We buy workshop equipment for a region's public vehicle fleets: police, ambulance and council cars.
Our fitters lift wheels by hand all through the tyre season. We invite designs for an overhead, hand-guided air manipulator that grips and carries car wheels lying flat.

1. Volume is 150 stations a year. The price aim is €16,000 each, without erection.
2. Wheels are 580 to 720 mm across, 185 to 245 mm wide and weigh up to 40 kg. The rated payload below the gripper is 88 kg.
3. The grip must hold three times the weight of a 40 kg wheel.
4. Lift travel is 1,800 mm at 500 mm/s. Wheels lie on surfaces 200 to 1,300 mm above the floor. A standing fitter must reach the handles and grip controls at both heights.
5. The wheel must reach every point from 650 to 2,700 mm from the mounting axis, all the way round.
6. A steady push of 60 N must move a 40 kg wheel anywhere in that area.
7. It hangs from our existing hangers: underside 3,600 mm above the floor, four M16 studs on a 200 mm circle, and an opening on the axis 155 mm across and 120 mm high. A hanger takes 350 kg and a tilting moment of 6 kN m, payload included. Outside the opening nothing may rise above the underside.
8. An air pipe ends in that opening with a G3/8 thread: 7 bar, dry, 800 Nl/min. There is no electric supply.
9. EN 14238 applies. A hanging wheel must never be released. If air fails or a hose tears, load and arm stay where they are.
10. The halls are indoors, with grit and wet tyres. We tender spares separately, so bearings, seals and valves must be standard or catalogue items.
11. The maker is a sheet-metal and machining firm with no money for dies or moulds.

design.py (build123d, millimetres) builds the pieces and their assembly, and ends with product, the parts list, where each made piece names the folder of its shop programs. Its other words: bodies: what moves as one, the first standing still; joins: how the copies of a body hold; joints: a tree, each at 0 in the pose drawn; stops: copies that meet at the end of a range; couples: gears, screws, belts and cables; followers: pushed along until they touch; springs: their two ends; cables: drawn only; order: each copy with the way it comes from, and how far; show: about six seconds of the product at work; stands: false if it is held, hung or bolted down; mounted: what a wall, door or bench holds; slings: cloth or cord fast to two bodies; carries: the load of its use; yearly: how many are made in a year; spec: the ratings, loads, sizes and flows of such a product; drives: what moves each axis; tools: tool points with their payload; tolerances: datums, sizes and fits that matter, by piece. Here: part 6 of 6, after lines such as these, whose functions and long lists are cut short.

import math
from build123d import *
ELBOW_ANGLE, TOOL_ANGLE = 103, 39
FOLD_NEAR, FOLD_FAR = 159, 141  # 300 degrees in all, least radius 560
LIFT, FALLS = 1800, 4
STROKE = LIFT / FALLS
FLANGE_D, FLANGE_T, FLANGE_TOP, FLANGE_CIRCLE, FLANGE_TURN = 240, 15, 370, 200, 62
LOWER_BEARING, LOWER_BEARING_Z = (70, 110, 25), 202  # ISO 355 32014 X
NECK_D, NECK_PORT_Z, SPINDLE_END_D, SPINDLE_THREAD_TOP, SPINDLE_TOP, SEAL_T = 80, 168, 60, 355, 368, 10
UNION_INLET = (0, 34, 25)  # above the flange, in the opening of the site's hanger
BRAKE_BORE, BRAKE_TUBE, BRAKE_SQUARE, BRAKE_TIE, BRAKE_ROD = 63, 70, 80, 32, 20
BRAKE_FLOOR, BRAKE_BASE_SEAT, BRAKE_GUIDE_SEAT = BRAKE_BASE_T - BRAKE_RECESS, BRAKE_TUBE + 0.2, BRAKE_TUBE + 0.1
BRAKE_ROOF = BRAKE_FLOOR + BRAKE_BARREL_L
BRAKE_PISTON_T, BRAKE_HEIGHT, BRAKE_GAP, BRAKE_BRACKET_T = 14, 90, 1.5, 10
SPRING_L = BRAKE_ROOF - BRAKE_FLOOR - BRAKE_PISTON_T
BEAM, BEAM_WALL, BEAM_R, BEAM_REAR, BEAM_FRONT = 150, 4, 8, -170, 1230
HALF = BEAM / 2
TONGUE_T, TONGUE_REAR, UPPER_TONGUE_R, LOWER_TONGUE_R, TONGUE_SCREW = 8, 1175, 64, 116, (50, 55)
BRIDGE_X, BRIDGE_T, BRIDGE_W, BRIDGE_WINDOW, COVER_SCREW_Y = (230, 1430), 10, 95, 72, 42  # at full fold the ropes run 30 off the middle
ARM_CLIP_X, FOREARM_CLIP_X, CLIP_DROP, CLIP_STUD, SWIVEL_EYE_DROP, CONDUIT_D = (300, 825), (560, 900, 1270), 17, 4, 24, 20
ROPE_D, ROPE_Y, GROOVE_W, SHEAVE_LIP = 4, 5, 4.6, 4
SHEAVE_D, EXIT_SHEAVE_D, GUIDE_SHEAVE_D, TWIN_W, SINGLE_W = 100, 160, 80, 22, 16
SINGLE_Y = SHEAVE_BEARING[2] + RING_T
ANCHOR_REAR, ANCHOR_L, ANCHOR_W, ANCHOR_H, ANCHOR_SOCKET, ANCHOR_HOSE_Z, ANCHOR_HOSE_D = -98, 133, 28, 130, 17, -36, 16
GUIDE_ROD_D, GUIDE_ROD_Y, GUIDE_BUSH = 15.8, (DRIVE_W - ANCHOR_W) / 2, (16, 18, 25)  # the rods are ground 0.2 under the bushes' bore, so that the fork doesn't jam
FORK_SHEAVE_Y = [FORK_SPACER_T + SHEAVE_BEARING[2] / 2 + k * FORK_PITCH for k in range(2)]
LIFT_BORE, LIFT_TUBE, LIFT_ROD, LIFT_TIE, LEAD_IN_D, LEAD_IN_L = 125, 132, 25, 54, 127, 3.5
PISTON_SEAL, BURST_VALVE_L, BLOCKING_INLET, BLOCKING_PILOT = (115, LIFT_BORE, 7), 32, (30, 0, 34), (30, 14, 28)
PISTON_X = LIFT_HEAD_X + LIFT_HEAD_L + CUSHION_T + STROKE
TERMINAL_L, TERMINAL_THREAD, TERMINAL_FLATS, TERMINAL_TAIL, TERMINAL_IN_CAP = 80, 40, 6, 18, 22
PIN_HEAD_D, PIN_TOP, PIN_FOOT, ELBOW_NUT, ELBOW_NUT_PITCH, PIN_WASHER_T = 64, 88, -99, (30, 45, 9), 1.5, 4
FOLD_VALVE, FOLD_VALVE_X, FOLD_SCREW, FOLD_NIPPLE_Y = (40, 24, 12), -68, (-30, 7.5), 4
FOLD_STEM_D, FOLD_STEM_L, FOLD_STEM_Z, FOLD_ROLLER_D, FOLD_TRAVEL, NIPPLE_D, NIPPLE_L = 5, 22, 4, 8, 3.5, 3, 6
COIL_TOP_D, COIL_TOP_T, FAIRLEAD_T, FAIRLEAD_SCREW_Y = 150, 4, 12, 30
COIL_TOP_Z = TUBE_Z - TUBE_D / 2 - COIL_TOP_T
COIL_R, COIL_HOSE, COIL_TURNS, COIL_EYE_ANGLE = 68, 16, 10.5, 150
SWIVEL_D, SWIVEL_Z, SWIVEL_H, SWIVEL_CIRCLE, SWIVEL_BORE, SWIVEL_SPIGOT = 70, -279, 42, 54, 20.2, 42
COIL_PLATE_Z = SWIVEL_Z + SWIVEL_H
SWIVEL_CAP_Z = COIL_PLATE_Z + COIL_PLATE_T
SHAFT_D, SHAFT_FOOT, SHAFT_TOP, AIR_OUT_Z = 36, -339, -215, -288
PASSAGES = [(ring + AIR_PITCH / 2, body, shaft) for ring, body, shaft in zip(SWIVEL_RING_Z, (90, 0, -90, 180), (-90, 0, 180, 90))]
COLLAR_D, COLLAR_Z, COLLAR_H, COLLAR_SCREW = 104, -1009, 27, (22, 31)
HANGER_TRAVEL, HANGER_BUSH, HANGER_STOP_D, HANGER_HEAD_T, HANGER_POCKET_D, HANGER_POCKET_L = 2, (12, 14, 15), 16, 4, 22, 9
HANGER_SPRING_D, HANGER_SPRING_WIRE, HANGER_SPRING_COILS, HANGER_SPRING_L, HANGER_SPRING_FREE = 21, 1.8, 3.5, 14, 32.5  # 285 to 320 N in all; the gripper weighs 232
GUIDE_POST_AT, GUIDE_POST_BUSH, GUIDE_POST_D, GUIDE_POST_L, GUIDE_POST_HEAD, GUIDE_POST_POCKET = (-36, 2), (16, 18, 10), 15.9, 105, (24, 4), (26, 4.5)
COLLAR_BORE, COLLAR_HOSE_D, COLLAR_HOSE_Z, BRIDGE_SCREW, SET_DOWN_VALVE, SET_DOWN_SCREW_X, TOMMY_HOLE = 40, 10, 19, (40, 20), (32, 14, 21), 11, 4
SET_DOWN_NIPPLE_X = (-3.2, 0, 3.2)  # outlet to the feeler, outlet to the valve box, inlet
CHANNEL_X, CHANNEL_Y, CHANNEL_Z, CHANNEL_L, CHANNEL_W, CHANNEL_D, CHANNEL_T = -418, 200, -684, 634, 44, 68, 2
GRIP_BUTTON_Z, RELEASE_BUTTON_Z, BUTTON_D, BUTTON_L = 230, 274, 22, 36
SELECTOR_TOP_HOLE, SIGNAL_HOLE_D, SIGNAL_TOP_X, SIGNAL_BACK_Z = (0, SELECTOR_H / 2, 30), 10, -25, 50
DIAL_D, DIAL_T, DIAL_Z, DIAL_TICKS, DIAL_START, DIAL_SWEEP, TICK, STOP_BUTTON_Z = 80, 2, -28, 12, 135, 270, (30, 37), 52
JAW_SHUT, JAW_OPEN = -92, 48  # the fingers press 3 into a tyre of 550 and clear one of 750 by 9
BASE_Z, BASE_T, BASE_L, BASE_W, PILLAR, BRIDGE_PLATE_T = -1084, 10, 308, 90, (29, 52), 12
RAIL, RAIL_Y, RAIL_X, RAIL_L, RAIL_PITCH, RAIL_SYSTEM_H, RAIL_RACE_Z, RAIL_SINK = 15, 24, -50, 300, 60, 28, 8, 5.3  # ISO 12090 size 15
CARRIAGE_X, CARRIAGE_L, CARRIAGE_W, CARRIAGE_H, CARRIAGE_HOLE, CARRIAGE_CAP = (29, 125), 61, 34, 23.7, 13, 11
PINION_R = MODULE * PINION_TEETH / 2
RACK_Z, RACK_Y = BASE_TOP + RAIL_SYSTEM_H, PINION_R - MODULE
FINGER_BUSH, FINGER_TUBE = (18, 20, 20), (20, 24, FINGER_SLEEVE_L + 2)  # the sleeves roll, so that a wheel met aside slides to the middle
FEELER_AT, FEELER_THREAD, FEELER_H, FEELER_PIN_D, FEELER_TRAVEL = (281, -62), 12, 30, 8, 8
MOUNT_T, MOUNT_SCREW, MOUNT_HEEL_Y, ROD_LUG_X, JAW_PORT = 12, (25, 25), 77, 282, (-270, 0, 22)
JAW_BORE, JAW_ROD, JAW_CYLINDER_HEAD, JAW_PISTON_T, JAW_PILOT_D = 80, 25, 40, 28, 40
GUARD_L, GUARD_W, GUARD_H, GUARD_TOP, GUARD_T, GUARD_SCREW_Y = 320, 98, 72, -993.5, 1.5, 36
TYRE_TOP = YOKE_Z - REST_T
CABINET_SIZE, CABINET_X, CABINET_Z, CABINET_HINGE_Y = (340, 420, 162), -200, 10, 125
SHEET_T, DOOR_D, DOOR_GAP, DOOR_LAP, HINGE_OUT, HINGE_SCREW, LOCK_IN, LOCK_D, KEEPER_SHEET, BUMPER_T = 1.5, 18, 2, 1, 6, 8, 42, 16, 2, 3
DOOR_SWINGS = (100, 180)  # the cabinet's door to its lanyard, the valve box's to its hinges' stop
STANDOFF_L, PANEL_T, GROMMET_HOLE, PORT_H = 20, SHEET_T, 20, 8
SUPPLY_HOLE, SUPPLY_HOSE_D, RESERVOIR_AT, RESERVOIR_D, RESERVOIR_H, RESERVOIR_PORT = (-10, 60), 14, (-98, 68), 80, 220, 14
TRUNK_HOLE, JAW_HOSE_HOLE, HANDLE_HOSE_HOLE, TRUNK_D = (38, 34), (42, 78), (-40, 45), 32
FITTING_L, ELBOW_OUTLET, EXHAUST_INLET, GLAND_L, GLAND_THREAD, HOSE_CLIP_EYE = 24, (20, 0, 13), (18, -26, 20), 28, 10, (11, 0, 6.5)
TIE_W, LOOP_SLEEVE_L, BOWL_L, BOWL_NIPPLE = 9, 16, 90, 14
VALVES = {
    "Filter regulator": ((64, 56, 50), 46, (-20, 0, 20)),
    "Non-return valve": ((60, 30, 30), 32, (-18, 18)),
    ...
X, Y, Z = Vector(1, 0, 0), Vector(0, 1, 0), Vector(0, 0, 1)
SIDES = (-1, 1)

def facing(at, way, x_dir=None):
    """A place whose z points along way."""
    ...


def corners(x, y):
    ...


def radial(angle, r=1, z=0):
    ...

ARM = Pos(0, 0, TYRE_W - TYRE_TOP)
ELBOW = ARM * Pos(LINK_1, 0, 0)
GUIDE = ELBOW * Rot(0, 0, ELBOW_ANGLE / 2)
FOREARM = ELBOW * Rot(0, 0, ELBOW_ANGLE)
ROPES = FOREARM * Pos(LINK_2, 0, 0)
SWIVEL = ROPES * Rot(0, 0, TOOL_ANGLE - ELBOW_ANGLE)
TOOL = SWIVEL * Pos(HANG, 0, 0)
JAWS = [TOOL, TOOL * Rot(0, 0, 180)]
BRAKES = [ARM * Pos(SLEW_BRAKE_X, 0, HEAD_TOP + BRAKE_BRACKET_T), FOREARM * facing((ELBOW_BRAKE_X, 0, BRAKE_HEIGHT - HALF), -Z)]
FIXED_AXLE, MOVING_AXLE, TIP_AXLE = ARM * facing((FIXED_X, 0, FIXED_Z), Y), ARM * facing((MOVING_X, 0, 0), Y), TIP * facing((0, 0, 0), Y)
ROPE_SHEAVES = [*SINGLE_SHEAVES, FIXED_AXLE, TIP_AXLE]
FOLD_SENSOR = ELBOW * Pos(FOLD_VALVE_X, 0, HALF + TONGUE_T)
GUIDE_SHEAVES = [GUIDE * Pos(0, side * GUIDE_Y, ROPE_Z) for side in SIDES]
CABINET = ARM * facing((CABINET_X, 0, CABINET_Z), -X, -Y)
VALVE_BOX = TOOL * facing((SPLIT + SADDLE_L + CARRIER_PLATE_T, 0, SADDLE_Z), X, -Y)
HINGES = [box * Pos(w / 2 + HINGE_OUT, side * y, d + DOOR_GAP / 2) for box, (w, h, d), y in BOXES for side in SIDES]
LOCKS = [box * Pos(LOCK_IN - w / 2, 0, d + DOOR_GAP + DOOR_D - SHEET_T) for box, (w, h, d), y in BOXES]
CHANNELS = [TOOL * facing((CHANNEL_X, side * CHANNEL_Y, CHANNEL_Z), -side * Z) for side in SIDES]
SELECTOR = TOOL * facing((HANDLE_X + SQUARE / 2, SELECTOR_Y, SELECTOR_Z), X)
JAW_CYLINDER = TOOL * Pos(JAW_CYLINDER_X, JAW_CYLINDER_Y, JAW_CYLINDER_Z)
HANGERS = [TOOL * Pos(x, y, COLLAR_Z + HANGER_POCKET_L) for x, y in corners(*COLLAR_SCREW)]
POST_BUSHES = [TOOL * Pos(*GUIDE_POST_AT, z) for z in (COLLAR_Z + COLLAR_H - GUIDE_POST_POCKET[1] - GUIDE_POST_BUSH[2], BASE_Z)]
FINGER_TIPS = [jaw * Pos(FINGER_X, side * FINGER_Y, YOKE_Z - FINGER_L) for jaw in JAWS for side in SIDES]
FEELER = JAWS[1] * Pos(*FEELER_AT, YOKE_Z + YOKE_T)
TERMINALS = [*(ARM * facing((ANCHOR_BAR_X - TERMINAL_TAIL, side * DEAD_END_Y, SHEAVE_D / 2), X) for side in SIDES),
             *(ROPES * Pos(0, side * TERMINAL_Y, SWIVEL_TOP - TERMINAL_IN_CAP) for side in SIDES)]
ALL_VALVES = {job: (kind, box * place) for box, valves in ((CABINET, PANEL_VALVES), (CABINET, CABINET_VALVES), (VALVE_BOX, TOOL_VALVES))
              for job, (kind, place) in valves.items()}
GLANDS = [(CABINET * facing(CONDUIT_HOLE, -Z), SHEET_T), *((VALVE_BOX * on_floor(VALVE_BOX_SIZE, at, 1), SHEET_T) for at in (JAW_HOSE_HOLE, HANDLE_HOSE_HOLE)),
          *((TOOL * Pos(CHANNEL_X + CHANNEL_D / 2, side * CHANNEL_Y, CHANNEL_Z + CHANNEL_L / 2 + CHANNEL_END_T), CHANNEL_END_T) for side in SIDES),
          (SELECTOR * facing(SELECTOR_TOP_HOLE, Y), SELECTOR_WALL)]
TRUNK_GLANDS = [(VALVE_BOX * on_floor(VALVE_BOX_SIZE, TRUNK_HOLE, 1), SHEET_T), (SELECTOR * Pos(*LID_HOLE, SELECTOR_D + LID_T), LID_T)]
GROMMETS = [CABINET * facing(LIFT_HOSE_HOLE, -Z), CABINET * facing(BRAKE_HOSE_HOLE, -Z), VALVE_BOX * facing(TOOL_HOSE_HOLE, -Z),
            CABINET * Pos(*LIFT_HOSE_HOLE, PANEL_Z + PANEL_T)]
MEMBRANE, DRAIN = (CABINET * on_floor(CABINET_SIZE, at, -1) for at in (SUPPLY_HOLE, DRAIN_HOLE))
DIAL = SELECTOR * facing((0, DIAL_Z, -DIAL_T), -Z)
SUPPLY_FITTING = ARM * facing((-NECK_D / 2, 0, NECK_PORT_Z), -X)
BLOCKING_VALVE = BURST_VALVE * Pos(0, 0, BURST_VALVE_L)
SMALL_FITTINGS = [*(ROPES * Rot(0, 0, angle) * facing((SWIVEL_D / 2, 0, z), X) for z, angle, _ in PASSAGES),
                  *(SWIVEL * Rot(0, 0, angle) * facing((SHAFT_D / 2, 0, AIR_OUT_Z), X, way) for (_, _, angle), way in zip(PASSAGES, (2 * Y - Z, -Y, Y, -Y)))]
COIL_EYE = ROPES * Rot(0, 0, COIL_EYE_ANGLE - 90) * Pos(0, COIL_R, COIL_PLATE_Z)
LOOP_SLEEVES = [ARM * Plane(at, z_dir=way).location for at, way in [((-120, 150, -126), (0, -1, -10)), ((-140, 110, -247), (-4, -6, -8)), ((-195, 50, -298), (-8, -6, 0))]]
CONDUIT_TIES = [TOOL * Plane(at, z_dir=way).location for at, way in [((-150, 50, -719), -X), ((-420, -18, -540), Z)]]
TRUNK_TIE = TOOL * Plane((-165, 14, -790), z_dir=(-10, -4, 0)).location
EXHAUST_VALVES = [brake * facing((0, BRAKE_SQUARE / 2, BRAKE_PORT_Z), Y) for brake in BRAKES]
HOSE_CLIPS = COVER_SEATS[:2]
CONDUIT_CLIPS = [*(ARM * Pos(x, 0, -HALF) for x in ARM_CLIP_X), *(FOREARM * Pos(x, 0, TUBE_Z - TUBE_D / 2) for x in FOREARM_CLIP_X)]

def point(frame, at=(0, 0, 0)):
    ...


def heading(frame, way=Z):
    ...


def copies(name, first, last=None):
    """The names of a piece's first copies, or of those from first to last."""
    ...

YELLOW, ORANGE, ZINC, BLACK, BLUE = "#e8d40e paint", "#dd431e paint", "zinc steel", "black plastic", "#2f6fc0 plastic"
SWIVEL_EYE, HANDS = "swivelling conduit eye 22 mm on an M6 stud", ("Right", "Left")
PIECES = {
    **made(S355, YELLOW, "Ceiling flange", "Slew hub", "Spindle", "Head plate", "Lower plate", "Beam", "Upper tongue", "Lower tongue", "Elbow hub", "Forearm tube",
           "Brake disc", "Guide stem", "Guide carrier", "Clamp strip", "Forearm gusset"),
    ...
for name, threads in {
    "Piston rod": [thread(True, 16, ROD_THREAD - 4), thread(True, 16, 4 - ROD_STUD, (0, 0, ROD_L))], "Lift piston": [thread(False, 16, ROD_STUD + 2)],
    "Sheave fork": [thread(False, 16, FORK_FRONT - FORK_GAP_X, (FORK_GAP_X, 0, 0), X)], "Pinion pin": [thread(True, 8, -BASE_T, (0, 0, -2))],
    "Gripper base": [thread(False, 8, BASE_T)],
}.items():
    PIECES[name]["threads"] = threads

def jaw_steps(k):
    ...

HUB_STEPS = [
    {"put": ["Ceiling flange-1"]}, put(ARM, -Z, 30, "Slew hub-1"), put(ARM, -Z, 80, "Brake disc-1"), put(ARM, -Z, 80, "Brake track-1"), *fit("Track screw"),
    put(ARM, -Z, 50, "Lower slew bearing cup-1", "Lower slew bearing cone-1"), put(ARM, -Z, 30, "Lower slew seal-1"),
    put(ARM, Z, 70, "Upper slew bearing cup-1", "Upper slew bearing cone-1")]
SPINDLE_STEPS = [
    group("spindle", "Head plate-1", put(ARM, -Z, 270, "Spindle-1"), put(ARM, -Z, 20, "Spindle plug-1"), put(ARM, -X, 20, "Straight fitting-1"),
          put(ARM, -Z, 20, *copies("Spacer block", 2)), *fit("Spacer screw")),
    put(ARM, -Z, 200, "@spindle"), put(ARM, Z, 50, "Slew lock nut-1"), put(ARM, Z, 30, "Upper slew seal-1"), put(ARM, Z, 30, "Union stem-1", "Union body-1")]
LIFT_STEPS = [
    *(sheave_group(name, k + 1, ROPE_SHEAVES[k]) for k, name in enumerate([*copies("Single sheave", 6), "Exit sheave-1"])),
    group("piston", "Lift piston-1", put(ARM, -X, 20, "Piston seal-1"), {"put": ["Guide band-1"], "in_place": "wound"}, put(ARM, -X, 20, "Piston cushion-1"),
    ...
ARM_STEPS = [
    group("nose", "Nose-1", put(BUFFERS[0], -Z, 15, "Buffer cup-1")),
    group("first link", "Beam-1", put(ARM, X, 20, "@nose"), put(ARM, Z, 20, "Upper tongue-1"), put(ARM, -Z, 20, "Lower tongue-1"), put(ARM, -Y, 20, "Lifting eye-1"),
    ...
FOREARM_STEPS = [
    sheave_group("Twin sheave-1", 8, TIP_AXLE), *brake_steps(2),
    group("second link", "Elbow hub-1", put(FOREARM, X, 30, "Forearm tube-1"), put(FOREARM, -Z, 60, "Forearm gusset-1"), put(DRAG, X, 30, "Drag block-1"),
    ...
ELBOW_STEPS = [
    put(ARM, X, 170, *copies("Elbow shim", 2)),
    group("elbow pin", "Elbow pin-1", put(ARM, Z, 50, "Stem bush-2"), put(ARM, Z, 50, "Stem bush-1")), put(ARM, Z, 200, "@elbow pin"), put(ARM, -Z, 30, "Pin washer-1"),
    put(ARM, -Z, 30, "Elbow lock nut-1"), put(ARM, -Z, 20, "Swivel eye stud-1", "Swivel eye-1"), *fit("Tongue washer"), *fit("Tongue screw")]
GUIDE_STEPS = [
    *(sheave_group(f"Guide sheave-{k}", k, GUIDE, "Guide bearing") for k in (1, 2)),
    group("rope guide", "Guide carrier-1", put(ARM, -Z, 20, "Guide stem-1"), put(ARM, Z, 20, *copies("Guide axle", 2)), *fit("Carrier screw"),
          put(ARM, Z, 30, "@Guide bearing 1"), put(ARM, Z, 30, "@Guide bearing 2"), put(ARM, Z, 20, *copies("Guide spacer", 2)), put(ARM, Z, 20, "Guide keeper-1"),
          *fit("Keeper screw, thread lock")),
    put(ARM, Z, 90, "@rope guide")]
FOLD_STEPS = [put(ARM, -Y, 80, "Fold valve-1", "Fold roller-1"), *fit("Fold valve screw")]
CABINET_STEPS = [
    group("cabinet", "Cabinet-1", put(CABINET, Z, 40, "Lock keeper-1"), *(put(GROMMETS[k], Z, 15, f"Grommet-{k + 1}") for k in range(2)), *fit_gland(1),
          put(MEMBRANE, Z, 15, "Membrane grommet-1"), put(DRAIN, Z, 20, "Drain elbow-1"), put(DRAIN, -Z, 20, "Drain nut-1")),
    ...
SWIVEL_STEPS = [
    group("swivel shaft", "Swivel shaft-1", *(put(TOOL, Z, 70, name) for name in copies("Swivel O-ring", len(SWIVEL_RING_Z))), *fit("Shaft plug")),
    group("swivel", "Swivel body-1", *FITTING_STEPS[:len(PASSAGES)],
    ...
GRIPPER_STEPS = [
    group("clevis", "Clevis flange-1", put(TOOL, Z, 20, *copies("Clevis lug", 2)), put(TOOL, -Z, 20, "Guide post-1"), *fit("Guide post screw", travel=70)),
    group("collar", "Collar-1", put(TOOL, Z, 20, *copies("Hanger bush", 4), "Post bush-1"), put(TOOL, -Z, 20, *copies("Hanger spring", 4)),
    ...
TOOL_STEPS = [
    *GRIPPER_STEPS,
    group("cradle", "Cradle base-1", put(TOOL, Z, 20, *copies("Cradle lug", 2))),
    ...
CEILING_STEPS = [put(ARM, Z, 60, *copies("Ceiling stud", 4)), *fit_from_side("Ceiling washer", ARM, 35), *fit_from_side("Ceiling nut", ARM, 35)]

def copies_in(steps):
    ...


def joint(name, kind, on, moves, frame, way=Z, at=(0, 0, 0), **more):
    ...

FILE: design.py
# Sheaves: body, its copies, the body that carries it, its place
SHEAVES = [*((name, [copy, f"Sheave bearing outer ring-{k + 1}"], on, ROPE_SHEAVES[k]) for k, (name, copy, on) in enumerate([
    ("return sheave 1", "Single sheave-1", "arm"), ("return sheave 2", "Single sheave-2", "arm"), *((f"fork sheave {i}", f"Single sheave-{i + 2}", "piston") for i in (1, 2, 3, 4)),
    ("exit sheave", "Exit sheave-1", "arm"), ("tip sheave", "Twin sheave-1", "forearm")])),
    *((f"guide sheave {k}", [f"Guide sheave-{k}", f"Guide bearing outer ring-{k}"], "rope guide", GUIDE_SHEAVES[k - 1]) for k in (1, 2))]
BRAKE_NAMES, DOOR_NAMES = [("slew brake", "arm"), ("elbow brake", "forearm")], [("cabinet", "arm"), ("valve box", "tool")]
# A copy belongs to the first body that names it.
CLAIMS = [
    *((name, members) for name, members, on, place in SHEAVES),
    *((name, [f"{piece}-{k + 1}" for piece in ("Brake piston", "Brake O-ring", "Brake pad", "Brake lining", "Pad screw")]) for k, (name, on) in enumerate(BRAKE_NAMES)),
    *((f"{name} lock", [f"Lock cam-{k + 1}"]) for k, (name, on) in enumerate(DOOR_NAMES)),
    *((f"{name} door", [f"{name.capitalize()} door-1", f"Lock housing-{k + 1}", f"Lock ring-{k + 1}", *copies(f"{HANDS[k]} door leaf", 2),
                        *copies("Door leaf screw, thread lock", 2 * k + 1, 2 * k + 2)]) for k, (name, on) in enumerate(DOOR_NAMES)),
    ("base", ["Upper slew seal-1", "Union body-1"]),
    ("arm", ["Lower slew bearing cone-1", "Upper slew bearing cone-1", *copies("Elbow bearing cone", 2), *copies("Elbow shield", 2), "Elbow spacer-1", "Preload shim-1"]),
    ("piston", ["Rod lock nut-1", *copies_in(step for step in LIFT_STEPS if step["group"] in ("piston", "fork")), *copies("Sheave bearing inner ring", 3, 6)]),
    ("tool", ["Thrust bearing shaft ring-1", *copies("Swivel bearing inner ring", 2), "Swivel lock nut-1", *copies("Angle fitting", 5, 8), *copies_in(SWIVEL_STEPS[:1])]),
    ("tool", [*copies_in(GRIPPER_STEPS[:1]), *copies("Hanger pin", 4), *copies("Hanger spring", 4), *copies("Collar screw", 4)]), ("set-down stem", ["Set-down stem-1"]),
    *((f"roller {k}", [f"Finger tube-{k}", f"Finger sleeve-{k}", *copies("Finger bush", 2 * k - 1, 2 * k)]) for k in (1, 2, 3, 4)), ("feeler", ["Feeler pin-1"]), ("gripper", copies("Carriage", 4)),
    ("right jaw", ["Gripper piston-1", "Jaw back nut-1", "Floating joint-1", "Jaw rod nut-1", *copies_in(jaw_steps(1))]), ("left jaw", copies_in(jaw_steps(2))),
    ("pinion", ["Pinion-1", *copies("Pinion bush", 2)]), ("fold roller", ["Fold roller-1"]),
    ("conduit eye", ["Swivel eye-1"]), ("selector knob", ["Regulator knob-1"]), ("wheel", ["Tyre-1", "Wheel rim-1"]), ("base", copies_in(HUB_STEPS + CEILING_STEPS)),
    ("arm", copies_in(SPINDLE_STEPS + LIFT_STEPS + ARM_STEPS + ELBOW_STEPS + FOLD_STEPS + CABINET_STEPS)), ("forearm", copies_in(FOREARM_STEPS)),
    ("rope guide", copies_in(GUIDE_STEPS)), ("hanger", copies_in(SWIVEL_STEPS)), ("gripper", copies_in(GRIPPER_STEPS)), ("tool", copies_in(TOOL_STEPS))]
OWNER = {name: body for body, names in reversed(CLAIMS) for name in names}
BODIES = {body: [name for name in OWNER if OWNER[name] == body] for body in ("base", "arm", "forearm", "hanger", "tool", *dict(CLAIMS))}
ELBOW_RANGE = [-FOLD_NEAR - ELBOW_ANGLE, FOLD_FAR - ELBOW_ANGLE]
JOINTS = [
    # Slew and elbow are pushed by hand; their brakes, joints of their own here and both drawn released, hold them when the arm is parked or stopped
    joint("slew", "hinge", "base", "arm", ARM, at=(0, 0, LOWER_BEARING_Z), holds_by="hand"),
    joint("elbow", "hinge", "arm", "forearm", ELBOW, range=ELBOW_RANGE, holds_by=["Drag pad-1", "Lower tongue-1"]),
    joint("lift", "cord", "forearm", "hanger", ROPES, -Z, (0, ROPE_Y, COIL_TOP_Z - FAIRLEAD_T), range=[0, LIFT]),
    joint("swivel", "hinge", "hanger", "tool", SWIVEL, at=(0, 0, SWIVEL_Z + SWIVEL_H / 2), holds_by="hand"),
    joint("set-down", "slide", "tool", "gripper", POST_BUSHES[0], at=(0, 0, GUIDE_POST_BUSH[2] / 2), range=[0, HANGER_TRAVEL], holds_by="load"),
    joint("set-down stem", "slide", "gripper", "set-down stem", TOOL, -Z, (0, 0, COLLAR_Z + SET_DOWN_VALVE[2]), range=[0, HANGER_TRAVEL + 1]),
    joint("jaws", "slide", "gripper", "right jaw", TOOL, X, (CARRIAGE_X[1], RAIL_Y, RACK_Z - RAIL_RACE_Z), range=[JAW_SHUT, JAW_OPEN]),
    joint("pinion", "hinge", "gripper", "pinion", TOOL, at=(0, 0, RACK_Z)),
    joint("left jaw", "slide", "gripper", "left jaw", JAWS[1], X, (CARRIAGE_X[1], RAIL_Y, RACK_Z - RAIL_RACE_Z), range=[JAW_SHUT, JAW_OPEN]),
    joint("wheel", "slide", "gripper", "wheel", TOOL, -Z, (0, 0, TYRE_TOP), range=[0, 400], loose=True),
    *(joint(f"roller {k}", "hinge", "right jaw" if k < 3 else "left jaw", f"roller {k}", tip, at=(0, 0, FINGER_TUBE[2] / 2)) for k, tip in enumerate(FINGER_TIPS, 1)),
    joint("feeler", "slide", "left jaw", "feeler", FEELER, -Z, range=[0, FEELER_TRAVEL], holds_by="load"),
    joint("stroke", "slide", "arm", "piston", ARM, -X, (PISTON_X, 0, 0), range=[0, STROKE]),
    joint("rope guide", "hinge", "arm", "rope guide", ELBOW, at=(0, 0, PIN_TOP), lifts_off=True),
    joint("fold roller", "slide", "arm", "fold roller", FOLD_SENSOR, -X, (0, 0, FOLD_STEM_Z), range=[0, FOLD_TRAVEL]),
    joint("conduit eye", "hinge", "arm", "conduit eye", ELBOW, at=(0, 0, PIN_FOOT - 6), slack=True),
    *(joint(name, "hinge", on, name, place) for name, members, on, place in SHEAVES),
    *(joint(name, "slide", on, name, brake, at=(0, 0, BRAKE_FLOOR), range=[0, BRAKE_GAP]) for (name, on), brake in zip(BRAKE_NAMES, BRAKES)),
    *(joint(f"{name} door", "hinge", on, f"{name} door", hinge, Y, range=[0, swing], holds_by="hand", after={f"{name} lock": 90})
      for (name, on), hinge, swing in zip(DOOR_NAMES, HINGES[::2], DOOR_SWINGS)),
    *(joint(f"{name} lock", "hinge", f"{name} door", f"{name} lock", LOCKS[k], range=[0, 90], holds_by=[f"Lock housing-{k + 1}", f"Lock cam-{k + 1}"])
      for k, (name, on) in enumerate(DOOR_NAMES)),
    joint("weight selector", "hinge", "tool", "selector knob", DIAL, range=[-DIAL_SWEEP / 2, DIAL_SWEEP / 2], holds_by=["Load regulator-1", "Regulator knob-1"]),
]

# MIG fillet welds, with a throat of 8 at the spindle's neck and the ceiling flange, and 5 at its collar and the elbow hub; lock keepers and weld nuts are resistance welded.
# The seams of the rod lug and the cylinder mount run all round, and their toes are ground.
WELDS = {
    "Slew hub-1": ["Ceiling flange-1", "Brake disc-1"], "Spindle-1": ["Head plate-1"],
    "Beam-1": ["Nose-1", "Upper tongue-1", "Lower tongue-1", "Lifting eye-1", "Rear bridge-1", *copies("Clamp strip", 4)],
    "Nose-1": ["Upper tongue-1", "Lower tongue-1", "Buffer post-1", "Buffer cup-1"], "Upper tongue-1": ["Front bridge-1"],
    "Elbow hub-1": ["Forearm tube-1", "Elbow brake bracket-1", "Forearm gusset-1", "Drag block-1"], "Forearm tube-1": ["Tube cap-1", "Forearm gusset-1"],
    **{cheek: ["Tube cap-1", "Forearm tube-1", "Tip front-1", "Coil top plate-1"] for cheek in copies("Tip cheek", 2)},
    "Guide carrier-1": ["Guide stem-1"], "Cabinet-1": ["Lock keeper-1"], "Valve box-1": ["Lock keeper-2"], "Cradle base-1": copies("Cradle lug", 2),
    "Mast-1": ["Mast head-1", "Mast flange-1"], "Mast flange-2": ["Clevis tongue-1"], "Clevis flange-1": copies("Clevis lug", 2), "Box saddle-1": ["Box carrier-1"],
    "Outrigger-1": ["Outrigger flange-1"], "Weight flange-1": ["Weight boss-1"], "Extension-1": ["Clamp plate-5"],
    "Handle post-1": copies("Post plug", 2), "Handle bow-1": [*copies("Upper stay", 2), "Bow sleeve-1"], "Handle bow-2": [*copies("Lower stay", 2), "Bow sleeve-2"],
    **{f"Button channel-{k}": [f"Channel top-{k}", f"Channel foot-{k}", *copies("Weld nut", 4 * k - 3, 4 * k)] for k in (1, 2)},
    "Gripper base-1": ["Cylinder mount-1"], "Jaw yoke-1": [*copies("Finger", 2), "Rod lug-1"], "Jaw yoke-2": copies("Finger", 3, 4)}
PRESS_FITS = {
    "Slew hub-1": ["Lower slew bearing cup-1", "Upper slew bearing cup-1", "Lower slew seal-1", "Upper slew seal-1"],
    "Spindle-1": ["Lower slew bearing cone-1", "Upper slew bearing cone-1"], "Elbow hub-1": copies("Elbow bearing cup", 2), "Elbow pin-1": copies("Stem bush", 2),
    "Cylinder head-1": ["Rod bush-1"], "Sheave fork-1": copies("Guide bush", 2), **{members[0]: members[1:] for name, members, on, place in SHEAVES},
    **{f"Finger tube-{k}": copies("Finger bush", 2 * k - 1, 2 * k) for k in (1, 2, 3, 4)},
    "Pinion-1": copies("Pinion bush", 2), "Collar-1": [*copies("Hanger bush", 4), "Post bush-1"], "Gripper base-1": ["Post bush-2", *copies("Dowel pin", 5, 8)],
    "Jaw yoke-1": copies("Dowel pin", 2), "Jaw yoke-2": copies("Dowel pin", 3, 4),
    "Swivel body-1": copies("Swivel bearing outer ring", 2),
    # O-rings aren't pressed but stretched onto the roots of their grooves, and the tyre's beads are seated by air
    "Head O-ring-1": ["Cylinder head-1"], "End O-ring-1": ["Cylinder end-1"], **{f"Brake O-ring-{k}": [f"Brake piston-{k}"] for k in (1, 2)},
    "Wheel rim-1": ["Tyre-1"]}
GLUED = {"Lift piston-1": copies("Piston cushion", 2), **{f"Brake pad-{k}": [f"Brake lining-{k}"] for k in (1, 2)},
         **{f"Grip tube-{k}": [f"Grip sleeve-{k}"] for k in (1, 2)},
         **{f"Finger tube-{k}": [f"Finger sleeve-{k}"] for k in (1, 2, 3, 4)}, **{f"Lock keeper-{k}": [f"Door bumper-{k}"] for k in (1, 2)}}
TIED = {"Door lanyard-1": ["Cabinet-1", "Cabinet door-1"]}


# ---------------------------------------------------------------- Ropes and air lines
def via(body, frame, at=(0, 0, 0), way=None):
    return [body, point(frame, at), None if way is None else heading(frame, way)]


def line(d, finish, *stations):
    """Where a station has no direction, the line runs smoothly through it."""
    run = []
    for k, (body, at, way) in enumerate(stations):
        if way is None:
            before, here, after = (Vector(stations[i][1]) for i in (k - 1, k, k + 1))
            way = heading(Location(), (here - before).normalized() + (after - here).normalized())
        run.append([body, at, way])
    return {"d": d, "finish": finish, "through": run}


def wrap(body, frame, d, start, end):
    """Stations round a sheave that turns about the frame's z."""
    steps = math.ceil(abs(end - start) / 45)
    return [via(body, frame * Rot(0, 0, start + (end - start) * k / steps), (d / 2, 0, 0), Y if end > start else -Y) for k in range(steps + 1)]


def rope(k, side):
    """Four falls between the fixed axle and the fork, then over both links to the tool."""
    first, second, third, inner = (Pos(0, 0, side * y) for y in (FORK_SHEAVE_Y[1], SINGLE_Y, FORK_SHEAVE_Y[0], ROPE_Y))
    return line(ROPE_D, "steel", via("arm", TERMINALS[k], (0, 0, TERMINAL_L), Z), *wrap("piston", MOVING_AXLE * first, SHEAVE_D, -90, 90),
                *wrap("arm", FIXED_AXLE * second, SHEAVE_D, 90, 270), *wrap("piston", MOVING_AXLE * third, SHEAVE_D, -90, 90),
                *wrap("arm", FIXED_AXLE * inner, EXIT_SHEAVE_D, 90, 270),
                *(via(body, GUIDE_SHEAVES[1] * inner * Rot(0, 0, share * ELBOW_ANGLE), (0, -GUIDE_SHEAVE_D / 2, 0), X)
                  for body, share in (("arm", -0.5), ("rope guide", 0), ("forearm", 0.5))),
                *wrap("forearm", TIP_AXLE * inner, SHEAVE_D, -90, 0), via("forearm", ROPES, (0, side * ROPE_Y, COIL_TOP_Z - FAIRLEAD_T), -Z),
                via("hanger", TERMINALS[k + 2], (0, 0, TERMINAL_L), -Z))


def port(job, k):
    kind, place = ALL_VALVES[job]
    return place * Pos(VALVES[kind][2][k], 0, VALVES[kind][0][2] + PORT_H)


def gland_mouth(gland, x=0, y=0):
    return gland[0] * facing((x, y, -GLAND_THREAD), -Z)


def tube(body, box, d, start, end, *points):
    """A polyurethane tube from one port to another, through points of the box."""
    return line(d, BLUE, via(body, start, way=Z), *(via(body, box, at) for at in points), via(body, end, way=-Z))


def hose(d, start, end, *points, to="tool"):
    """On the tool, through points and ties."""
    stations = [[via("tool", at, Z * z, Z) for z in (0, TIE_W)] if isinstance(at, Location) else [via("tool", TOOL, at)] for at in points]
    return line(d, "black rubber", via("tool", start, way=Z), *sum(stations, []), via(to, end, way=-Z))


def gland_end(gland):
    return gland[0] * Pos(0, 0, GLAND_L)


def coil():
    """The turns lie closed at the top of the lift; the upper ones hang from the tip, the lower ones rest on the coil plate."""
    steps = round(6 * COIL_TURNS)
    top, low = COIL_TOP_Z - COIL_HOSE / 2 - 3, SWIVEL_CAP_Z + COIL_HOSE / 2 + 1
    slope = (low - top) / (2 * math.pi * COIL_R * COIL_TURNS)
    return [via("forearm" if k < steps / 3 else "hanger", ROPES * Rot(0, 0, 90 - 60 * k), (COIL_R, 0, top + (low - top) * k / steps), (0, -1, slope)) for k in range(steps + 1)]


def fold_tube(side, start, *points):
    """To the fold valve: beside the slew brake's hose, then on the beam under the rope cover and through both bridges."""
    lane, nipple = 2.2 * side, (-FOLD_VALVE[0] - NIPPLE_L, side * FOLD_NIPPLE_Y, FOLD_STEM_Z)
    return line(4, BLACK, via("arm", start, way=Z), *(via("arm", CABINET, at) for at in points), *(via("arm", GROMMETS[1], (-lane, 4.7, z), Z) for z in (-30, 0, 200)),
                via("arm", ARM, (110, 122 + lane, 104)), via("arm", ARM, (165 + lane, 62 + lane, HALF + 7)),
                *(via("arm", ARM, (x, 30 + lane, z + 2.1), X) for x, z in ((BRIDGE_X[0], HALF), (TONGUE_REAR - 50, HALF), (TONGUE_REAR, HALF + TONGUE_T))),
                via("arm", FOLD_SENSOR, nipple, X))


RESERVOIR_PORTS = [CABINET * facing((RESERVOIR_AT[0], SHEET_T - CABINET_SIZE[1] / 2 + RESERVOIR_H + PORT_H, RESERVOIR_AT[1] + side * RESERVOIR_PORT), Y) for side in SIDES]
FILTER_DRAIN = ALL_VALVES["filter"][1] * facing((0, -VALVES["Filter regulator"][0][1] / 2 - BOWL_L - BOWL_NIPPLE, VALVES["Filter regulator"][0][2] / 2), -Y)
BRAKE_INLETS = [valve * facing(EXHAUST_INLET, X) for valve in EXHAUST_VALVES]
SWIVEL_PORTS = [fitting * facing(ELBOW_OUTLET, X) for fitting in SMALL_FITTINGS]
EYES = [place * Pos(0, 0, -CLIP_DROP) for place in CONDUIT_CLIPS]
# The black conduits, the hanging loop and the coil are sheaths; the tubes in them are drawn only where they leave
ARM_LINES = [
    line(SUPPLY_HOSE_D, "black rubber", via("arm", SUPPLY_FITTING, (0, 0, FITTING_L), Z),
         via("arm", ARM, (-130, 60, 168)), via("arm", ARM, (-125, 140, 90)),
         *(via("arm", sleeve, Z * end * LOOP_SLEEVE_L / 2, Z) for sleeve in LOOP_SLEEVES for end in SIDES),
         via("arm", MEMBRANE, (0, 0, 10), -Z), via("arm", MEMBRANE, (0, 0, -15), -Z), via("arm", CABINET, (16, -57, 107)), via("arm", CABINET, (36, 3, 119)),
         via("arm", port("filter", 2), way=-Z)),
    # The lift tube and the blocking valve's pilot pass through an anchor block and lie in the beam's corner, 20 from all that moves.
    *(line(d, BLUE, via("arm", start, way=Z), via("arm", CABINET, over), *(via("arm", ARM, (x, -GUIDE_ROD_Y, ANCHOR_HOSE_Z + rise), X) for x in (CABINET_X - 55, -20)),
           *(via("arm", ARM, (x, y, BEAM_WALL - HALF + d / 2), X) for x in (110, 480)), via("arm", BLOCKING_VALVE, end, -Z))
      for d, start, over, rise, y, end in ((10, port("fuse", 0), (18, -36, 98), 2, -62, BLOCKING_INLET), (4, port("run", 3), (32, -58, 84), -5, -54, BLOCKING_PILOT))),
    line(6, "black rubber", via("arm", port("brakes", 1), way=Z), via("arm", CABINET, (-50, 160, 125)), *(via("arm", GROMMETS[1], (0, 0, z), Z) for z in (-40, 0, 250)),
         via("arm", ARM, (195, 115, 180)), via("arm", ARM, (210, 78, 185)), via("arm", BRAKE_INLETS[0], way=-Z)),
    fold_tube(-1, port("relay", 3), (-53, 78, 93)),
    fold_tube(1, port("elbow shuttle", 2), (-37, 50, 93)),
    line(CONDUIT_D, "black rubber", via("arm", gland_end(GLANDS[0]), way=Z), via("arm", ARM, (90, 0, -106)), via("arm", EYES[0], way=X), via("arm", EYES[1], way=X),
         *(via("arm", ARM, at) for at in [(925, 0, -113), (1125, -22, -217), (1280, -50, -253), (1445, -66, -208)]),
         via("conduit eye", GUIDE, (0, 0, PIN_FOOT - SWIVEL_EYE_DROP), X), via("forearm", FOREARM, (120, -20, -118)), via("forearm", FOREARM, (300, 0, -100)),
         *(via("forearm", eye, way=X) for eye in EYES[2:])),
    line(4, "black rubber", via("forearm", EYES[2], (-12, -10, 4), -X), via("forearm", FOREARM, (170, -26, -24)), via("forearm", FOREARM, (20, -56, -20)),
         via("forearm", BRAKE_INLETS[1], way=-Z)),
    line(COIL_HOSE, BLACK, via("forearm", EYES[4], way=X), *coil(), via("hanger", ROPES, radial(228, 82, COIL_PLATE_Z + 14)), via("hanger", ROPES, radial(196, 93, COIL_PLATE_Z)),
         via("hanger", ROPES, radial(172, 82, COIL_PLATE_Z - 14)), via("hanger", COIL_EYE, (0, 0, -CLIP_DROP), X)),
    *(line(d, BLACK, via("hanger", COIL_EYE, (0, y, z - CLIP_DROP), X),
           *(via("hanger", ROPES, radial(105 - 45 * k, COIL_R + y, COIL_PLATE_Z - CLIP_DROP + z)) for k in range(2 * turn)),
           via("hanger", SWIVEL_PORTS[turn], way=-Z)) for turn, (d, y, z) in enumerate([(6, -3, 0), (4, 1.5, -4), (4, 4, 0), (4, 1.5, 4)])),
]
CABINET_TUBES = [tube("arm", CABINET, *run) for run in [
    (4, FILTER_DRAIN, DRAIN * facing((0, 0, -7), -Z), (110, -135, 100), (10, -160, 114)),
    # Supply
    (10, port("filter", 1), port("manifold", 4), (58, 73, 83)),
    (6, port("manifold", 2), gland_mouth(GLANDS[0], 0, 0), (0, -5, 86)),
    # Lift
    (8, port("manifold", 3), port("lift check", 1), (67, 43, 92)),
    (8, port("lift check", 0), port("relay", 0), (22, 20, 115)),
    (8, port("relay", 2), port("lowering", 0), (22, 11, 106), (47, -6, 100)),
    (8, port("lowering", 1), port("fuse", 1), (59, -17, 91), (25, -25, 82)),
    (4, gland_mouth(GLANDS[0], 0, -5.5), port("lowering", 2), (22, -91, 50)),
    (6, port("manifold", 0), port("empty balance", 0), (-69, 109, 96)),
    (4, port("empty balance", 1), port("shuttle", 0), (-14, 129, 89)),
    (4, gland_mouth(GLANDS[0], 0, 5.5), port("shuttle", 2), (41, 32, 81)),
    (4, port("shuttle", 1), port("relay", 1), (18, 94, 86)),
    # Brakes
    (6, port("manifold", 1), port("brake check", 1), (14, -26, 133)),
    (6, port("brake check", 0), RESERVOIR_PORTS[1], (15, -64, 118), (-73, 44, 89)),
    (6, RESERVOIR_PORTS[0], port("brakes", 2), (-44, 82, 75)),
    (4, port("filter", 0), port("run", 2), (67, 48, 71), (28, 5, 78), (-1, -47, 84)),
    (4, gland_mouth(GLANDS[0], -5.5, 0), port("run", 0), (-21, -89, 79)),
    (4, port("run", 1), port("brakes", 0), (-11, 29, 89)),
    (4, port("brakes", 3), port("elbow shuttle", 0), (74, 89, 94)),
    (4, port("elbow shuttle", 1), gland_mouth(GLANDS[0], 5.5, 0), (37, -96, 71)),
]]
BOX_TUBES = [tube("tool", VALVE_BOX, *run) for run in [
    # Supply
    (4, port("tool manifold", 0), gland_mouth(GLANDS[2], 0, -4), (-55, -67, 58), (-43, -31, 53), (-24, 56, 57)),
    (4, port("tool manifold", 1), port("memory", 2), (-18, 29, 84)),
    (4, port("tool manifold", 2), gland_mouth(TRUNK_GLANDS[0], 0, 0), (4, -8, 42)),
    (6, port("tool manifold", 3), port("jaws", 3), (18, -67, 60)),
    # From the buttons
    (4, gland_mouth(GLANDS[2], -4, 0), port("grip", 0), (-47, 84, 64), (-58, -20, 63)),
    (4, gland_mouth(GLANDS[2], 0, 4), port("release", 0), (-52, 55, 64)),
    (4, gland_mouth(GLANDS[2], 4, 0), port("both sides", 0), (-25, 81, 49)),
    (4, gland_mouth(TRUNK_GLANDS[0], -4, -7), port("grip", 1), (11, 68, 55)),
    (4, gland_mouth(TRUNK_GLANDS[0], -8, 0), port("release", 1), (-18, 54, 63)),
    (4, gland_mouth(TRUNK_GLANDS[0], -4, 7), port("both sides", 2), (25, 78, 47)),
    # Restart, and the air for the set-down valve
    (4, port("both sides", 1), port("restart", 2), (15, -3, 66)),
    (4, port("grip", 3), port("restart shuttle", 0), (-45, -58, 73)),
    (4, port("restart", 1), port("restart shuttle", 2), (-6, -68, 86)),
    (4, port("restart shuttle", 1), port("restart", 0), (-20, -67, 80)),
    (3, port("restart", 3), gland_mouth(GLANDS[1], 0, 4), (43, 23, 77)),
    # Jaws
    (4, port("grip", 2), port("jaw shuttle", 2), (-43, -51, 64)),
    (4, port("memory", 3), port("jaw shuttle", 0), (-30, 19, 62)),
    (4, port("jaw shuttle", 1), port("jaws", 0), (-5, -53, 39)),
    (4, port("jaws", 1), gland_mouth(GLANDS[1], -3, 0), (35, 62, 61)),
    (4, port("jaws", 4), port("threshold", 1), (35, -7, 73)),
    (4, port("threshold", 2), gland_mouth(GLANDS[1], 3, 0), (37, 76, 79)),
    # Memory: set by the threshold valve, out to the weight selector, reset by the feeler or the interlock
    (4, port("jaws", 2), port("threshold", 0), (35, -7, 52)),
    (4, port("threshold", 3), port("memory", 4), (0, 57, 93)),
    (4, port("memory", 1), gland_mouth(TRUNK_GLANDS[0], 5, 6), (-36, 93, 39)),
    (3, gland_mouth(GLANDS[1], 2, -4), port("reset shuttle", 0), (16, 58, 79)),
    (4, port("interlock", 2), port("reset shuttle", 2), (-37, 27, 65)),
    (4, port("reset shuttle", 1), port("memory", 0), (-37, 47, 44)),
    # Release: the set-down valve pilots the interlock
    (3, gland_mouth(GLANDS[1], -2, -4), port("interlock", 4), (7, 78, 82)),
    (4, port("release", 3), port("interlock", 1), (-29, 43, 55)),
    (4, port("interlock", 3), port("delay", 0), (-33, 69, 79)),
    (4, port("delay", 1), port("jaws", 5), (25, 30, 89)),
]]
SELECTOR_TUBES = [tube("tool", SELECTOR, 4, *run) for run in [
    (gland_mouth(TRUNK_GLANDS[1], -8, 6), SELECTOR * facing((-18, DIAL_Z + 22, 20), Y), (-8, 14, 24)),
    (SELECTOR * facing((10, DIAL_Z + 22, 20), Y), gland_mouth(TRUNK_GLANDS[1], -6, 0)),
    (gland_mouth(TRUNK_GLANDS[1], 2.8, 1.8), SELECTOR * facing((0, STOP_BUTTON_Z - 9, 24), -Y)),
    (SELECTOR * facing((0, STOP_BUTTON_Z + 9, 24), Y), gland_mouth(GLANDS[5], -2.2, 2.2)),
    *((gland_mouth(TRUNK_GLANDS[1], 5 + x, 4 + y), gland_mouth(GLANDS[5], x, -y), (21 + x, 45, 27 + y)) for x, y in corners(2.2, 2.2)[1:])]]


def set_down_tube(k, *beyond):
    """From a nipple of the set-down valve out of the collar and along the guard's top."""
    x, z = SET_DOWN_NIPPLE_X[k], COLLAR_Z + COLLAR_HOSE_Z
    return line(3, BLACK, *(via("gripper", TOOL, (x, y, z), Y) for y in (SET_DOWN_VALVE[1] / 2 + NIPPLE_L, COLLAR_D / 2)),
                *(via("gripper", TOOL, (along, 94 + x, GUARD_TOP + 2), -X) for along in (-40, 5 - GUARD_L / 2)), *beyond)


def feeler_loop(side):
    return [via("left jaw", FEELER, (-45, -70 - 3 * side, FEELER_H + 36)), via("left jaw", FEELER, (2 * side, -35, FEELER_H + 34)),
            via("left jaw", FEELER, (2 * side, 0, FEELER_H), -Z)]


# The sensors' tubes leave the jaws' hose at the cylinder's rear; the feeler gets its air from the set-down valve's outlet.
GRIPPER_TUBES = [set_down_tube(0, *feeler_loop(-1)), *(set_down_tube(k, via("gripper", JAW_CYLINDER * Pos(JAW_PORT), (x, -8, -4), Y / 2 - Z)) for k, x in ((1, -2), (2, 2))),
                 line(3, BLACK, via("gripper", JAW_CYLINDER * Pos(JAW_PORT), (-8, 2, -4), Y / 2 - X), *feeler_loop(1))]


def button_tubes(side, gland):
    """The supply is teed to all five buttons. A low button feeds the exhaust port of its high twin, so that either gives the signal."""
    back = TOOL * Pos(CHANNEL_X + BUTTON_L, side * CHANNEL_Y, CHANNEL_Z)
    at = lambda x, y, z, way=None: via("tool", back, (x, y, z), way)
    mouth = lambda x, y, way: via("tool", gland_mouth(gland, x, y), way=way)
    heights = (RELEASE_BUTTON_Z, GRIP_BUTTON_Z, 0, -GRIP_BUTTON_Z, -RELEASE_BUTTON_Z)
    return [line(4, BLUE, mouth(0, -5, Z), *(at(2.2, -5, z, -Z) for z in heights)),
            *(line(4, BLUE, at(0, 3, 4 - z, X), at(20, y, 28 - z, Z), at(20, y, z - 28, Z), at(0, 3, z - 4, -X)) for z, y in zip(heights, (14, 9))),
            line(4, BLUE, at(0, 3, RELEASE_BUTTON_Z + 4, X), at(11, 3, RELEASE_BUTTON_Z + 16), mouth(0, 5, -Z)),
            *(line(4, BLUE, at(0, 3, z + 4, X), at(18, y, z + 28, Z), at(18, y, RELEASE_BUTTON_Z, Z), mouth(x, 0, -Z)) for z, x, y in ((GRIP_BUTTON_Z, 0, -2), (0, 5, -8)))]


def swivel_tube(k, d, end, *points):
    """One of the four tubes that run side by side from the swivel's shaft into the valve box."""
    x, y = ((0, -3.6), (-4.6, 1), (4.6, 1), (0, 4.6))[k]
    round_the_shaft = [via("tool", SWIVEL, radial(angle, 52, AIR_OUT_Z + 2)) for angle in ((), (), (245, 295), (25, -15))[k]]
    return line(d, BLACK, via("tool", SWIVEL_PORTS[len(PASSAGES) + k], way=Z), *round_the_shaft,
                *(via("tool", TOOL, Vector(at) + (y, -x, y)) for at in ((0, -48, -312), (24, -68, -362))),
                *(via("tool", GROMMETS[2], (x, y, z), -Z) for z in (4, -20)), *(via("tool", VALVE_BOX, at) for at in points), via("tool", end, way=-Z))


BUTTON_TUBES = [run for side, gland in zip(SIDES, GLANDS[3:]) for run in button_tubes(side, gland)]

TOOL_HOSES = [
    swivel_tube(0, 6, port("tool manifold", 4), (63, -92, 44), (39, -92, 49)),
    swivel_tube(1, 4, gland_mouth(TRUNK_GLANDS[0], 6, -5), (33, -19, 34)),
    swivel_tube(2, 4, port("restart", 4), (66, -68, 68)),
    swivel_tube(3, 4, port("interlock", 0), (44, -62, 77)),
    hose(TRUNK_D - 2, gland_end(TRUNK_GLANDS[0]), gland_end(TRUNK_GLANDS[1]), (116, -32, -750), (84, 10, -842), (0, 44, -828), (-85, 40, -794), TRUNK_TIE, (-255, -28, -801)),
    hose(12, gland_end(GLANDS[1]), JAW_CYLINDER * Pos(JAW_PORT), (138, -42, -780), (92, 12, -864), (-10, 78, -868), (-125, 106, -902), to="gripper"),
    hose(CONDUIT_D, gland_end(GLANDS[2]), gland_end(GLANDS[4]), (125, 50, -750), (85, 75, -822), (10, 72, -790), (-70, 54, -732), CONDUIT_TIES[0], (-260, 48, -718),
         (-355, 42, -690),
         (-404, 22, -580), (-410, 26, -380), (-402, 105, -232)),
    hose(CONDUIT_D, gland_end(GLANDS[5]), gland_end(GLANDS[3]), CONDUIT_TIES[1], (-420, -12, -370), (-398, -105, -236)),
    line(9, BLACK, via("tool", GLANDS[3][0], (SIGNAL_TOP_X, 0, 0), Z), via("tool", TOOL, (-405, -220, -305)), *(via("tool", clip, HOSE_CLIP_EYE, -Y) for clip in HOSE_CLIPS),
         via("tool", TOOL, (-345, -236, -652)), via("tool", TOOL, (-318, -215, -645)), via("tool", CHANNELS[0], (CHANNEL_D, 0, SIGNAL_BACK_Z), -X)),
]

AIR = 0.7  # N/mm2
area = lambda bore, rod=0: math.pi * (bore ** 2 - rod ** 2) / 4
CAPACITY_KG, TOOL_KG, LIFT_SPEED, GRAVITY = 140, 52, 500, 9.81
PAYLOAD_KG = CAPACITY_KG - TOOL_KG  # the weight selector ends there, at 4.7 bar
WHEEL_KG = 40  # the heaviest wheel of the sizes that these jaws span
LIFT_FORCE = round(0.85 * AIR * area(LIFT_BORE, LIFT_ROD))
# Lift: 140 kg needs 5.5 kN of the piston's 8.2, at 4.7 bar and 30 Nl a stroke; either rope alone breaks at seven times that weight.
#   At full speed that is 500 Nl/min, under the fuses' 600. The lip seals drag about 70 N, or 18 at the handles.
# Brakes: 2.0 kN at a friction of 0.4 holds 125 N m at the slew and 70 at the elbow.
# Elbow: the drag pad, set to 250 N, holds 8 N m (12 N by hand at 2.6 m of reach, 26 at 2.9); up to 75 degrees of fold the ropes unfold it with 6.6 at most.
#   Beyond that the fold valve adds the lift's pressure on the elbow brake, so the hold grows with the load. At full fold the ropes pull and the elbow holds
#   17 and 22 N m when empty, 30 and 36 with a wheel of 40 kg, 45 and 54 at capacity.
# Jaws: 1.35 kN each as rated, 3.2 kN at the four fingers; at a friction of 0.5 that holds the heaviest wheel four times over and the whole payload about twice.
# Set-down slide: the guide post's bushes drag 22 N at most, against the springs' surplus of 53 to 88.

product = {
    "name": "Overhead pneumatic rope manipulator with wheel gripper",
    "yearly": 150,
    "pieces": PIECES,
    "bodies": BODIES,
    "joins": [[a, b, how] for how, table in (("weld", WELDS), ("press", PRESS_FITS), ("glue", GLUED), ("tie", TIED)) for a in table for b in table[a]],
    "tolerances": {"together": [["Jaw yoke", "Jaw block"]]},
    "joints": JOINTS,
    "stops": [*({"joint": "elbow", "at": at, "between": ["Forearm tube-1", f"Buffer-{k + 1}"]} for k, at in enumerate(ELBOW_RANGE)),
              {"joint": "set-down", "at": 0, "between": ["Collar-1", "Hanger pin-1"]},
              {"joint": "set-down", "at": HANGER_TRAVEL, "between": ["Collar-1", "Clevis flange-1"]},
              {"joint": "stroke", "at": 0, "between": ["Piston cushion-2", "Cylinder end-1"]},
              {"joint": "stroke", "at": STROKE, "between": ["Piston cushion-1", "Cylinder head-1"]}],
    "couples": [{"follows": "lift", "drive": "stroke", "ratio": FALLS, "cable": True},
                # The ropes swing the guide to half the elbow's angle; that they also lift the tool by 22 at full fold is left out
                {"follows": "rope guide", "drive": "elbow", "ratio": 0.5, "cable": True},
                {"follows": "pinion", "drive": "jaws", "ratio": -math.degrees(1 / PINION_R), "between": ["Pinion-1", "Jaw rack-1"]},
                {"follows": "left jaw", "drive": "pinion", "ratio": -math.radians(PINION_R), "between": ["Jaw rack-2", "Pinion-1"]}],
    "followers": [{"joint": "set-down stem", "between": ["Set-down stem-1", "Clevis flange-1"], "toward": -1},
                  {"joint": "fold roller", "between": ["Fold roller-1", "Guide carrier-1"], "toward": -1}],
    "slings": [["Door lanyard-1", "arm", "cabinet door"]],
    "springs": [*({"copy": f"Brake spring-{k + 1}", "from": [on, point(BRAKES[k], (0, 0, BRAKE_ROOF))], "to": [name, point(BRAKES[k], (0, 0, BRAKE_ROOF - SPRING_L))]}
                  for k, (name, on) in enumerate(BRAKE_NAMES)),
                *({"copy": f"Hanger spring-{k}", "from": ["tool", point(place, (0, 0, -HANGER_SPRING_L))], "to": ["gripper", point(place)]} for k, place in enumerate(HANGERS, 1))],
    "drives": [{"joint": "stroke", "by": ["Cylinder barrel-1", "Lift piston-1"], "rated": LIFT_FORCE,
                "peak": round(AIR * area(LIFT_BORE, LIFT_ROD)), "speed": LIFT_SPEED / FALLS},
               {"joint": "jaws", "by": ["Gripper cylinder-1", "Gripper piston-1"], "rated": round(0.85 * AIR * area(JAW_BORE, JAW_ROD)),
                "peak": round(AIR * area(JAW_BORE, JAW_ROD)), "speed": 60},
               *({"joint": name, "by": [f"Brake barrel-{k + 1}", f"Brake piston-{k + 1}"], "rated": round(0.85 * AIR * area(BRAKE_BORE)),
                  "peak": round(0.93 * AIR * area(BRAKE_BORE)), "speed": 20} for k, (name, on) in enumerate(BRAKE_NAMES))],
    "tools": [{"on": "Gripper base-1", "at": point(TOOL, (0, 0, BASE_Z)), "payload_kg": PAYLOAD_KG}],
    # The only supply is works air, 7 bar, 20 to 100 Nl a cycle; nothing is electric.
    # Supply: rotary union, spindle, hanging loop, filter regulator, manifold. The relay has a non-return valve of its own; behind a second one the reservoir
    #   feeds the brake valve alone, so that neither the regulators' bleed nor a torn coil empties it.
    # Lift cylinder: relay valve, lowering valve, flow fuse, 10 mm tube, then blocking valve and burst valve, both screwed into the cylinder's port. The shuttle
    #   valve pilots the relay with the higher of the empty balance and the load pilot. The relay's silencer keeps lowering under 550 mm/s, so only a burst tube
    #   shuts the burst valve. If a load is torn off, the vent fuse shuts the piston's idle side, whose trapped air brakes the tool: it still rises,
    #   0.36 m at 0.9 m/s after a wheel of 20 kg and 0.49 m at 1.4 m/s after 40.
    # Tool: conduit, coil and swivel carry four lines, the supply down to the tool manifold and the load pilot, the run line and the lowering line up.
    #   Spare ports are plugged.
    # Run line: the stop button, both latching brake buttons, the two-pressure valve, the restart valve; it pilots the run valve, which passes air from the filter's
    #   outlet to open the blocking valve and vent the brakes. A pressed button, a torn coil or a supply under 5 bar so locks the lift and sets both brakes.
    #   The restart valve holds itself open; once it has dropped, all stays locked until a black button is pressed on each side.
    # Closing: the jaws move only while a black button is held on each side. When they have stalled, the threshold valve sets the memory valve, which keeps them
    #   shut through the jaw shuttle and feeds the weight selector, whose outlet is the load pilot. The memory valve keeps its place without air.
    # Set-down valve: it takes its air from the run line, so nothing is released while the lift is locked, and opens when the wheel's weight is off the gripper.
    #   Only its air resets the memory valve: by piloting the interlock valve, or through the feeler if no wheel lies under the rest.
    # Release, a red button held on each side: a hanging wheel stays gripped at the loaded pressure and sinks at 100 mm/s through the lowering valve's nozzle.
    #   Once it is set down, the interlock valve resets the memory valve, the lift takes the empty balance, and the delay valve opens the jaws 0.8 s later.
    "cables": [*(rope(k, side) for k, side in enumerate(SIDES)), *ARM_LINES, *TOOL_HOSES, *CABINET_TUBES, *BOX_TUBES, *SELECTOR_TUBES, *BUTTON_TUBES, *GRIPPER_TUBES],
    "order": (HUB_STEPS + SPINDLE_STEPS + LIFT_STEPS + ARM_STEPS + FOREARM_STEPS + ELBOW_STEPS + GUIDE_STEPS + FOLD_STEPS + CABINET_STEPS + CEILING_STEPS
              + SWIVEL_STEPS + TOOL_STEPS),
    "show": [{"move": {"slew": 30, "elbow": -150, "conduit eye": -75, "swivel": 90, "stroke": 230}, "seconds": 2.6},
             {"move": {"set-down": HANGER_TRAVEL, "jaws": JAW_OPEN}, "seconds": 0.7}, {"move": {"stroke": 150, "wheel": 80 * FALLS, "feeler": FEELER_TRAVEL}, "seconds": 0.8},
             {"move": {"stroke": 230, "wheel": 0, "feeler": 0}, "seconds": 0.8}, {"move": {"jaws": 0}, "seconds": 0.7},
             {"move": {"set-down": 0, "stroke": 0, "slew": 0, "elbow": 0, "conduit eye": 0, "swivel": 0}, "seconds": 2.2}],
    "stands": False,
    # The studs screw into a hollow hanger of the building, open 155 across and 120 high over the axis; its air pipe holds the union's body.
    "mounted": ["Ceiling flange-1", "Union body-1", *copies("Ceiling stud", 4)],
    "carries": [{"on": ["Gripper base-1"], "newtons": round(PAYLOAD_KG * GRAVITY)}, {"on": copies("Finger sleeve", 4), "newtons": round(WHEEL_KG * GRAVITY)}],
    "spec": {"grams": 175000,
             "mates": [["Ceiling flange-1", f"PCD {FLANGE_CIRCLE}"], ["Union body-1", "G3/8"]],
             "work": [{"drive": "stroke", "by": "fluid", "out": "lift", "travel": LIFT, "newtons": round(PAYLOAD_KG * GRAVITY), "rated": LIFT_FORCE}],
             "loads": [{"in": barrel, "bar": 8} for barrel in ("Cylinder barrel-1", "Brake barrel-1")],
             "flows": [{"of": "air", "bar": 10 * AIR, "in": point(ARM * Pos(0, -2, SPINDLE_TOP), UNION_INLET), "out": point(SUPPLY_FITTING, (0, 0, FITTING_L - 2)), "bore": 7},
                       *({"of": "air", "bar": 10 * AIR, "in": point(a, (0, 0, -2)), "out": point(b, (0, 0, -2))} for a, b in zip(SWIVEL_PORTS, SWIVEL_PORTS[len(PASSAGES):]))]},
}
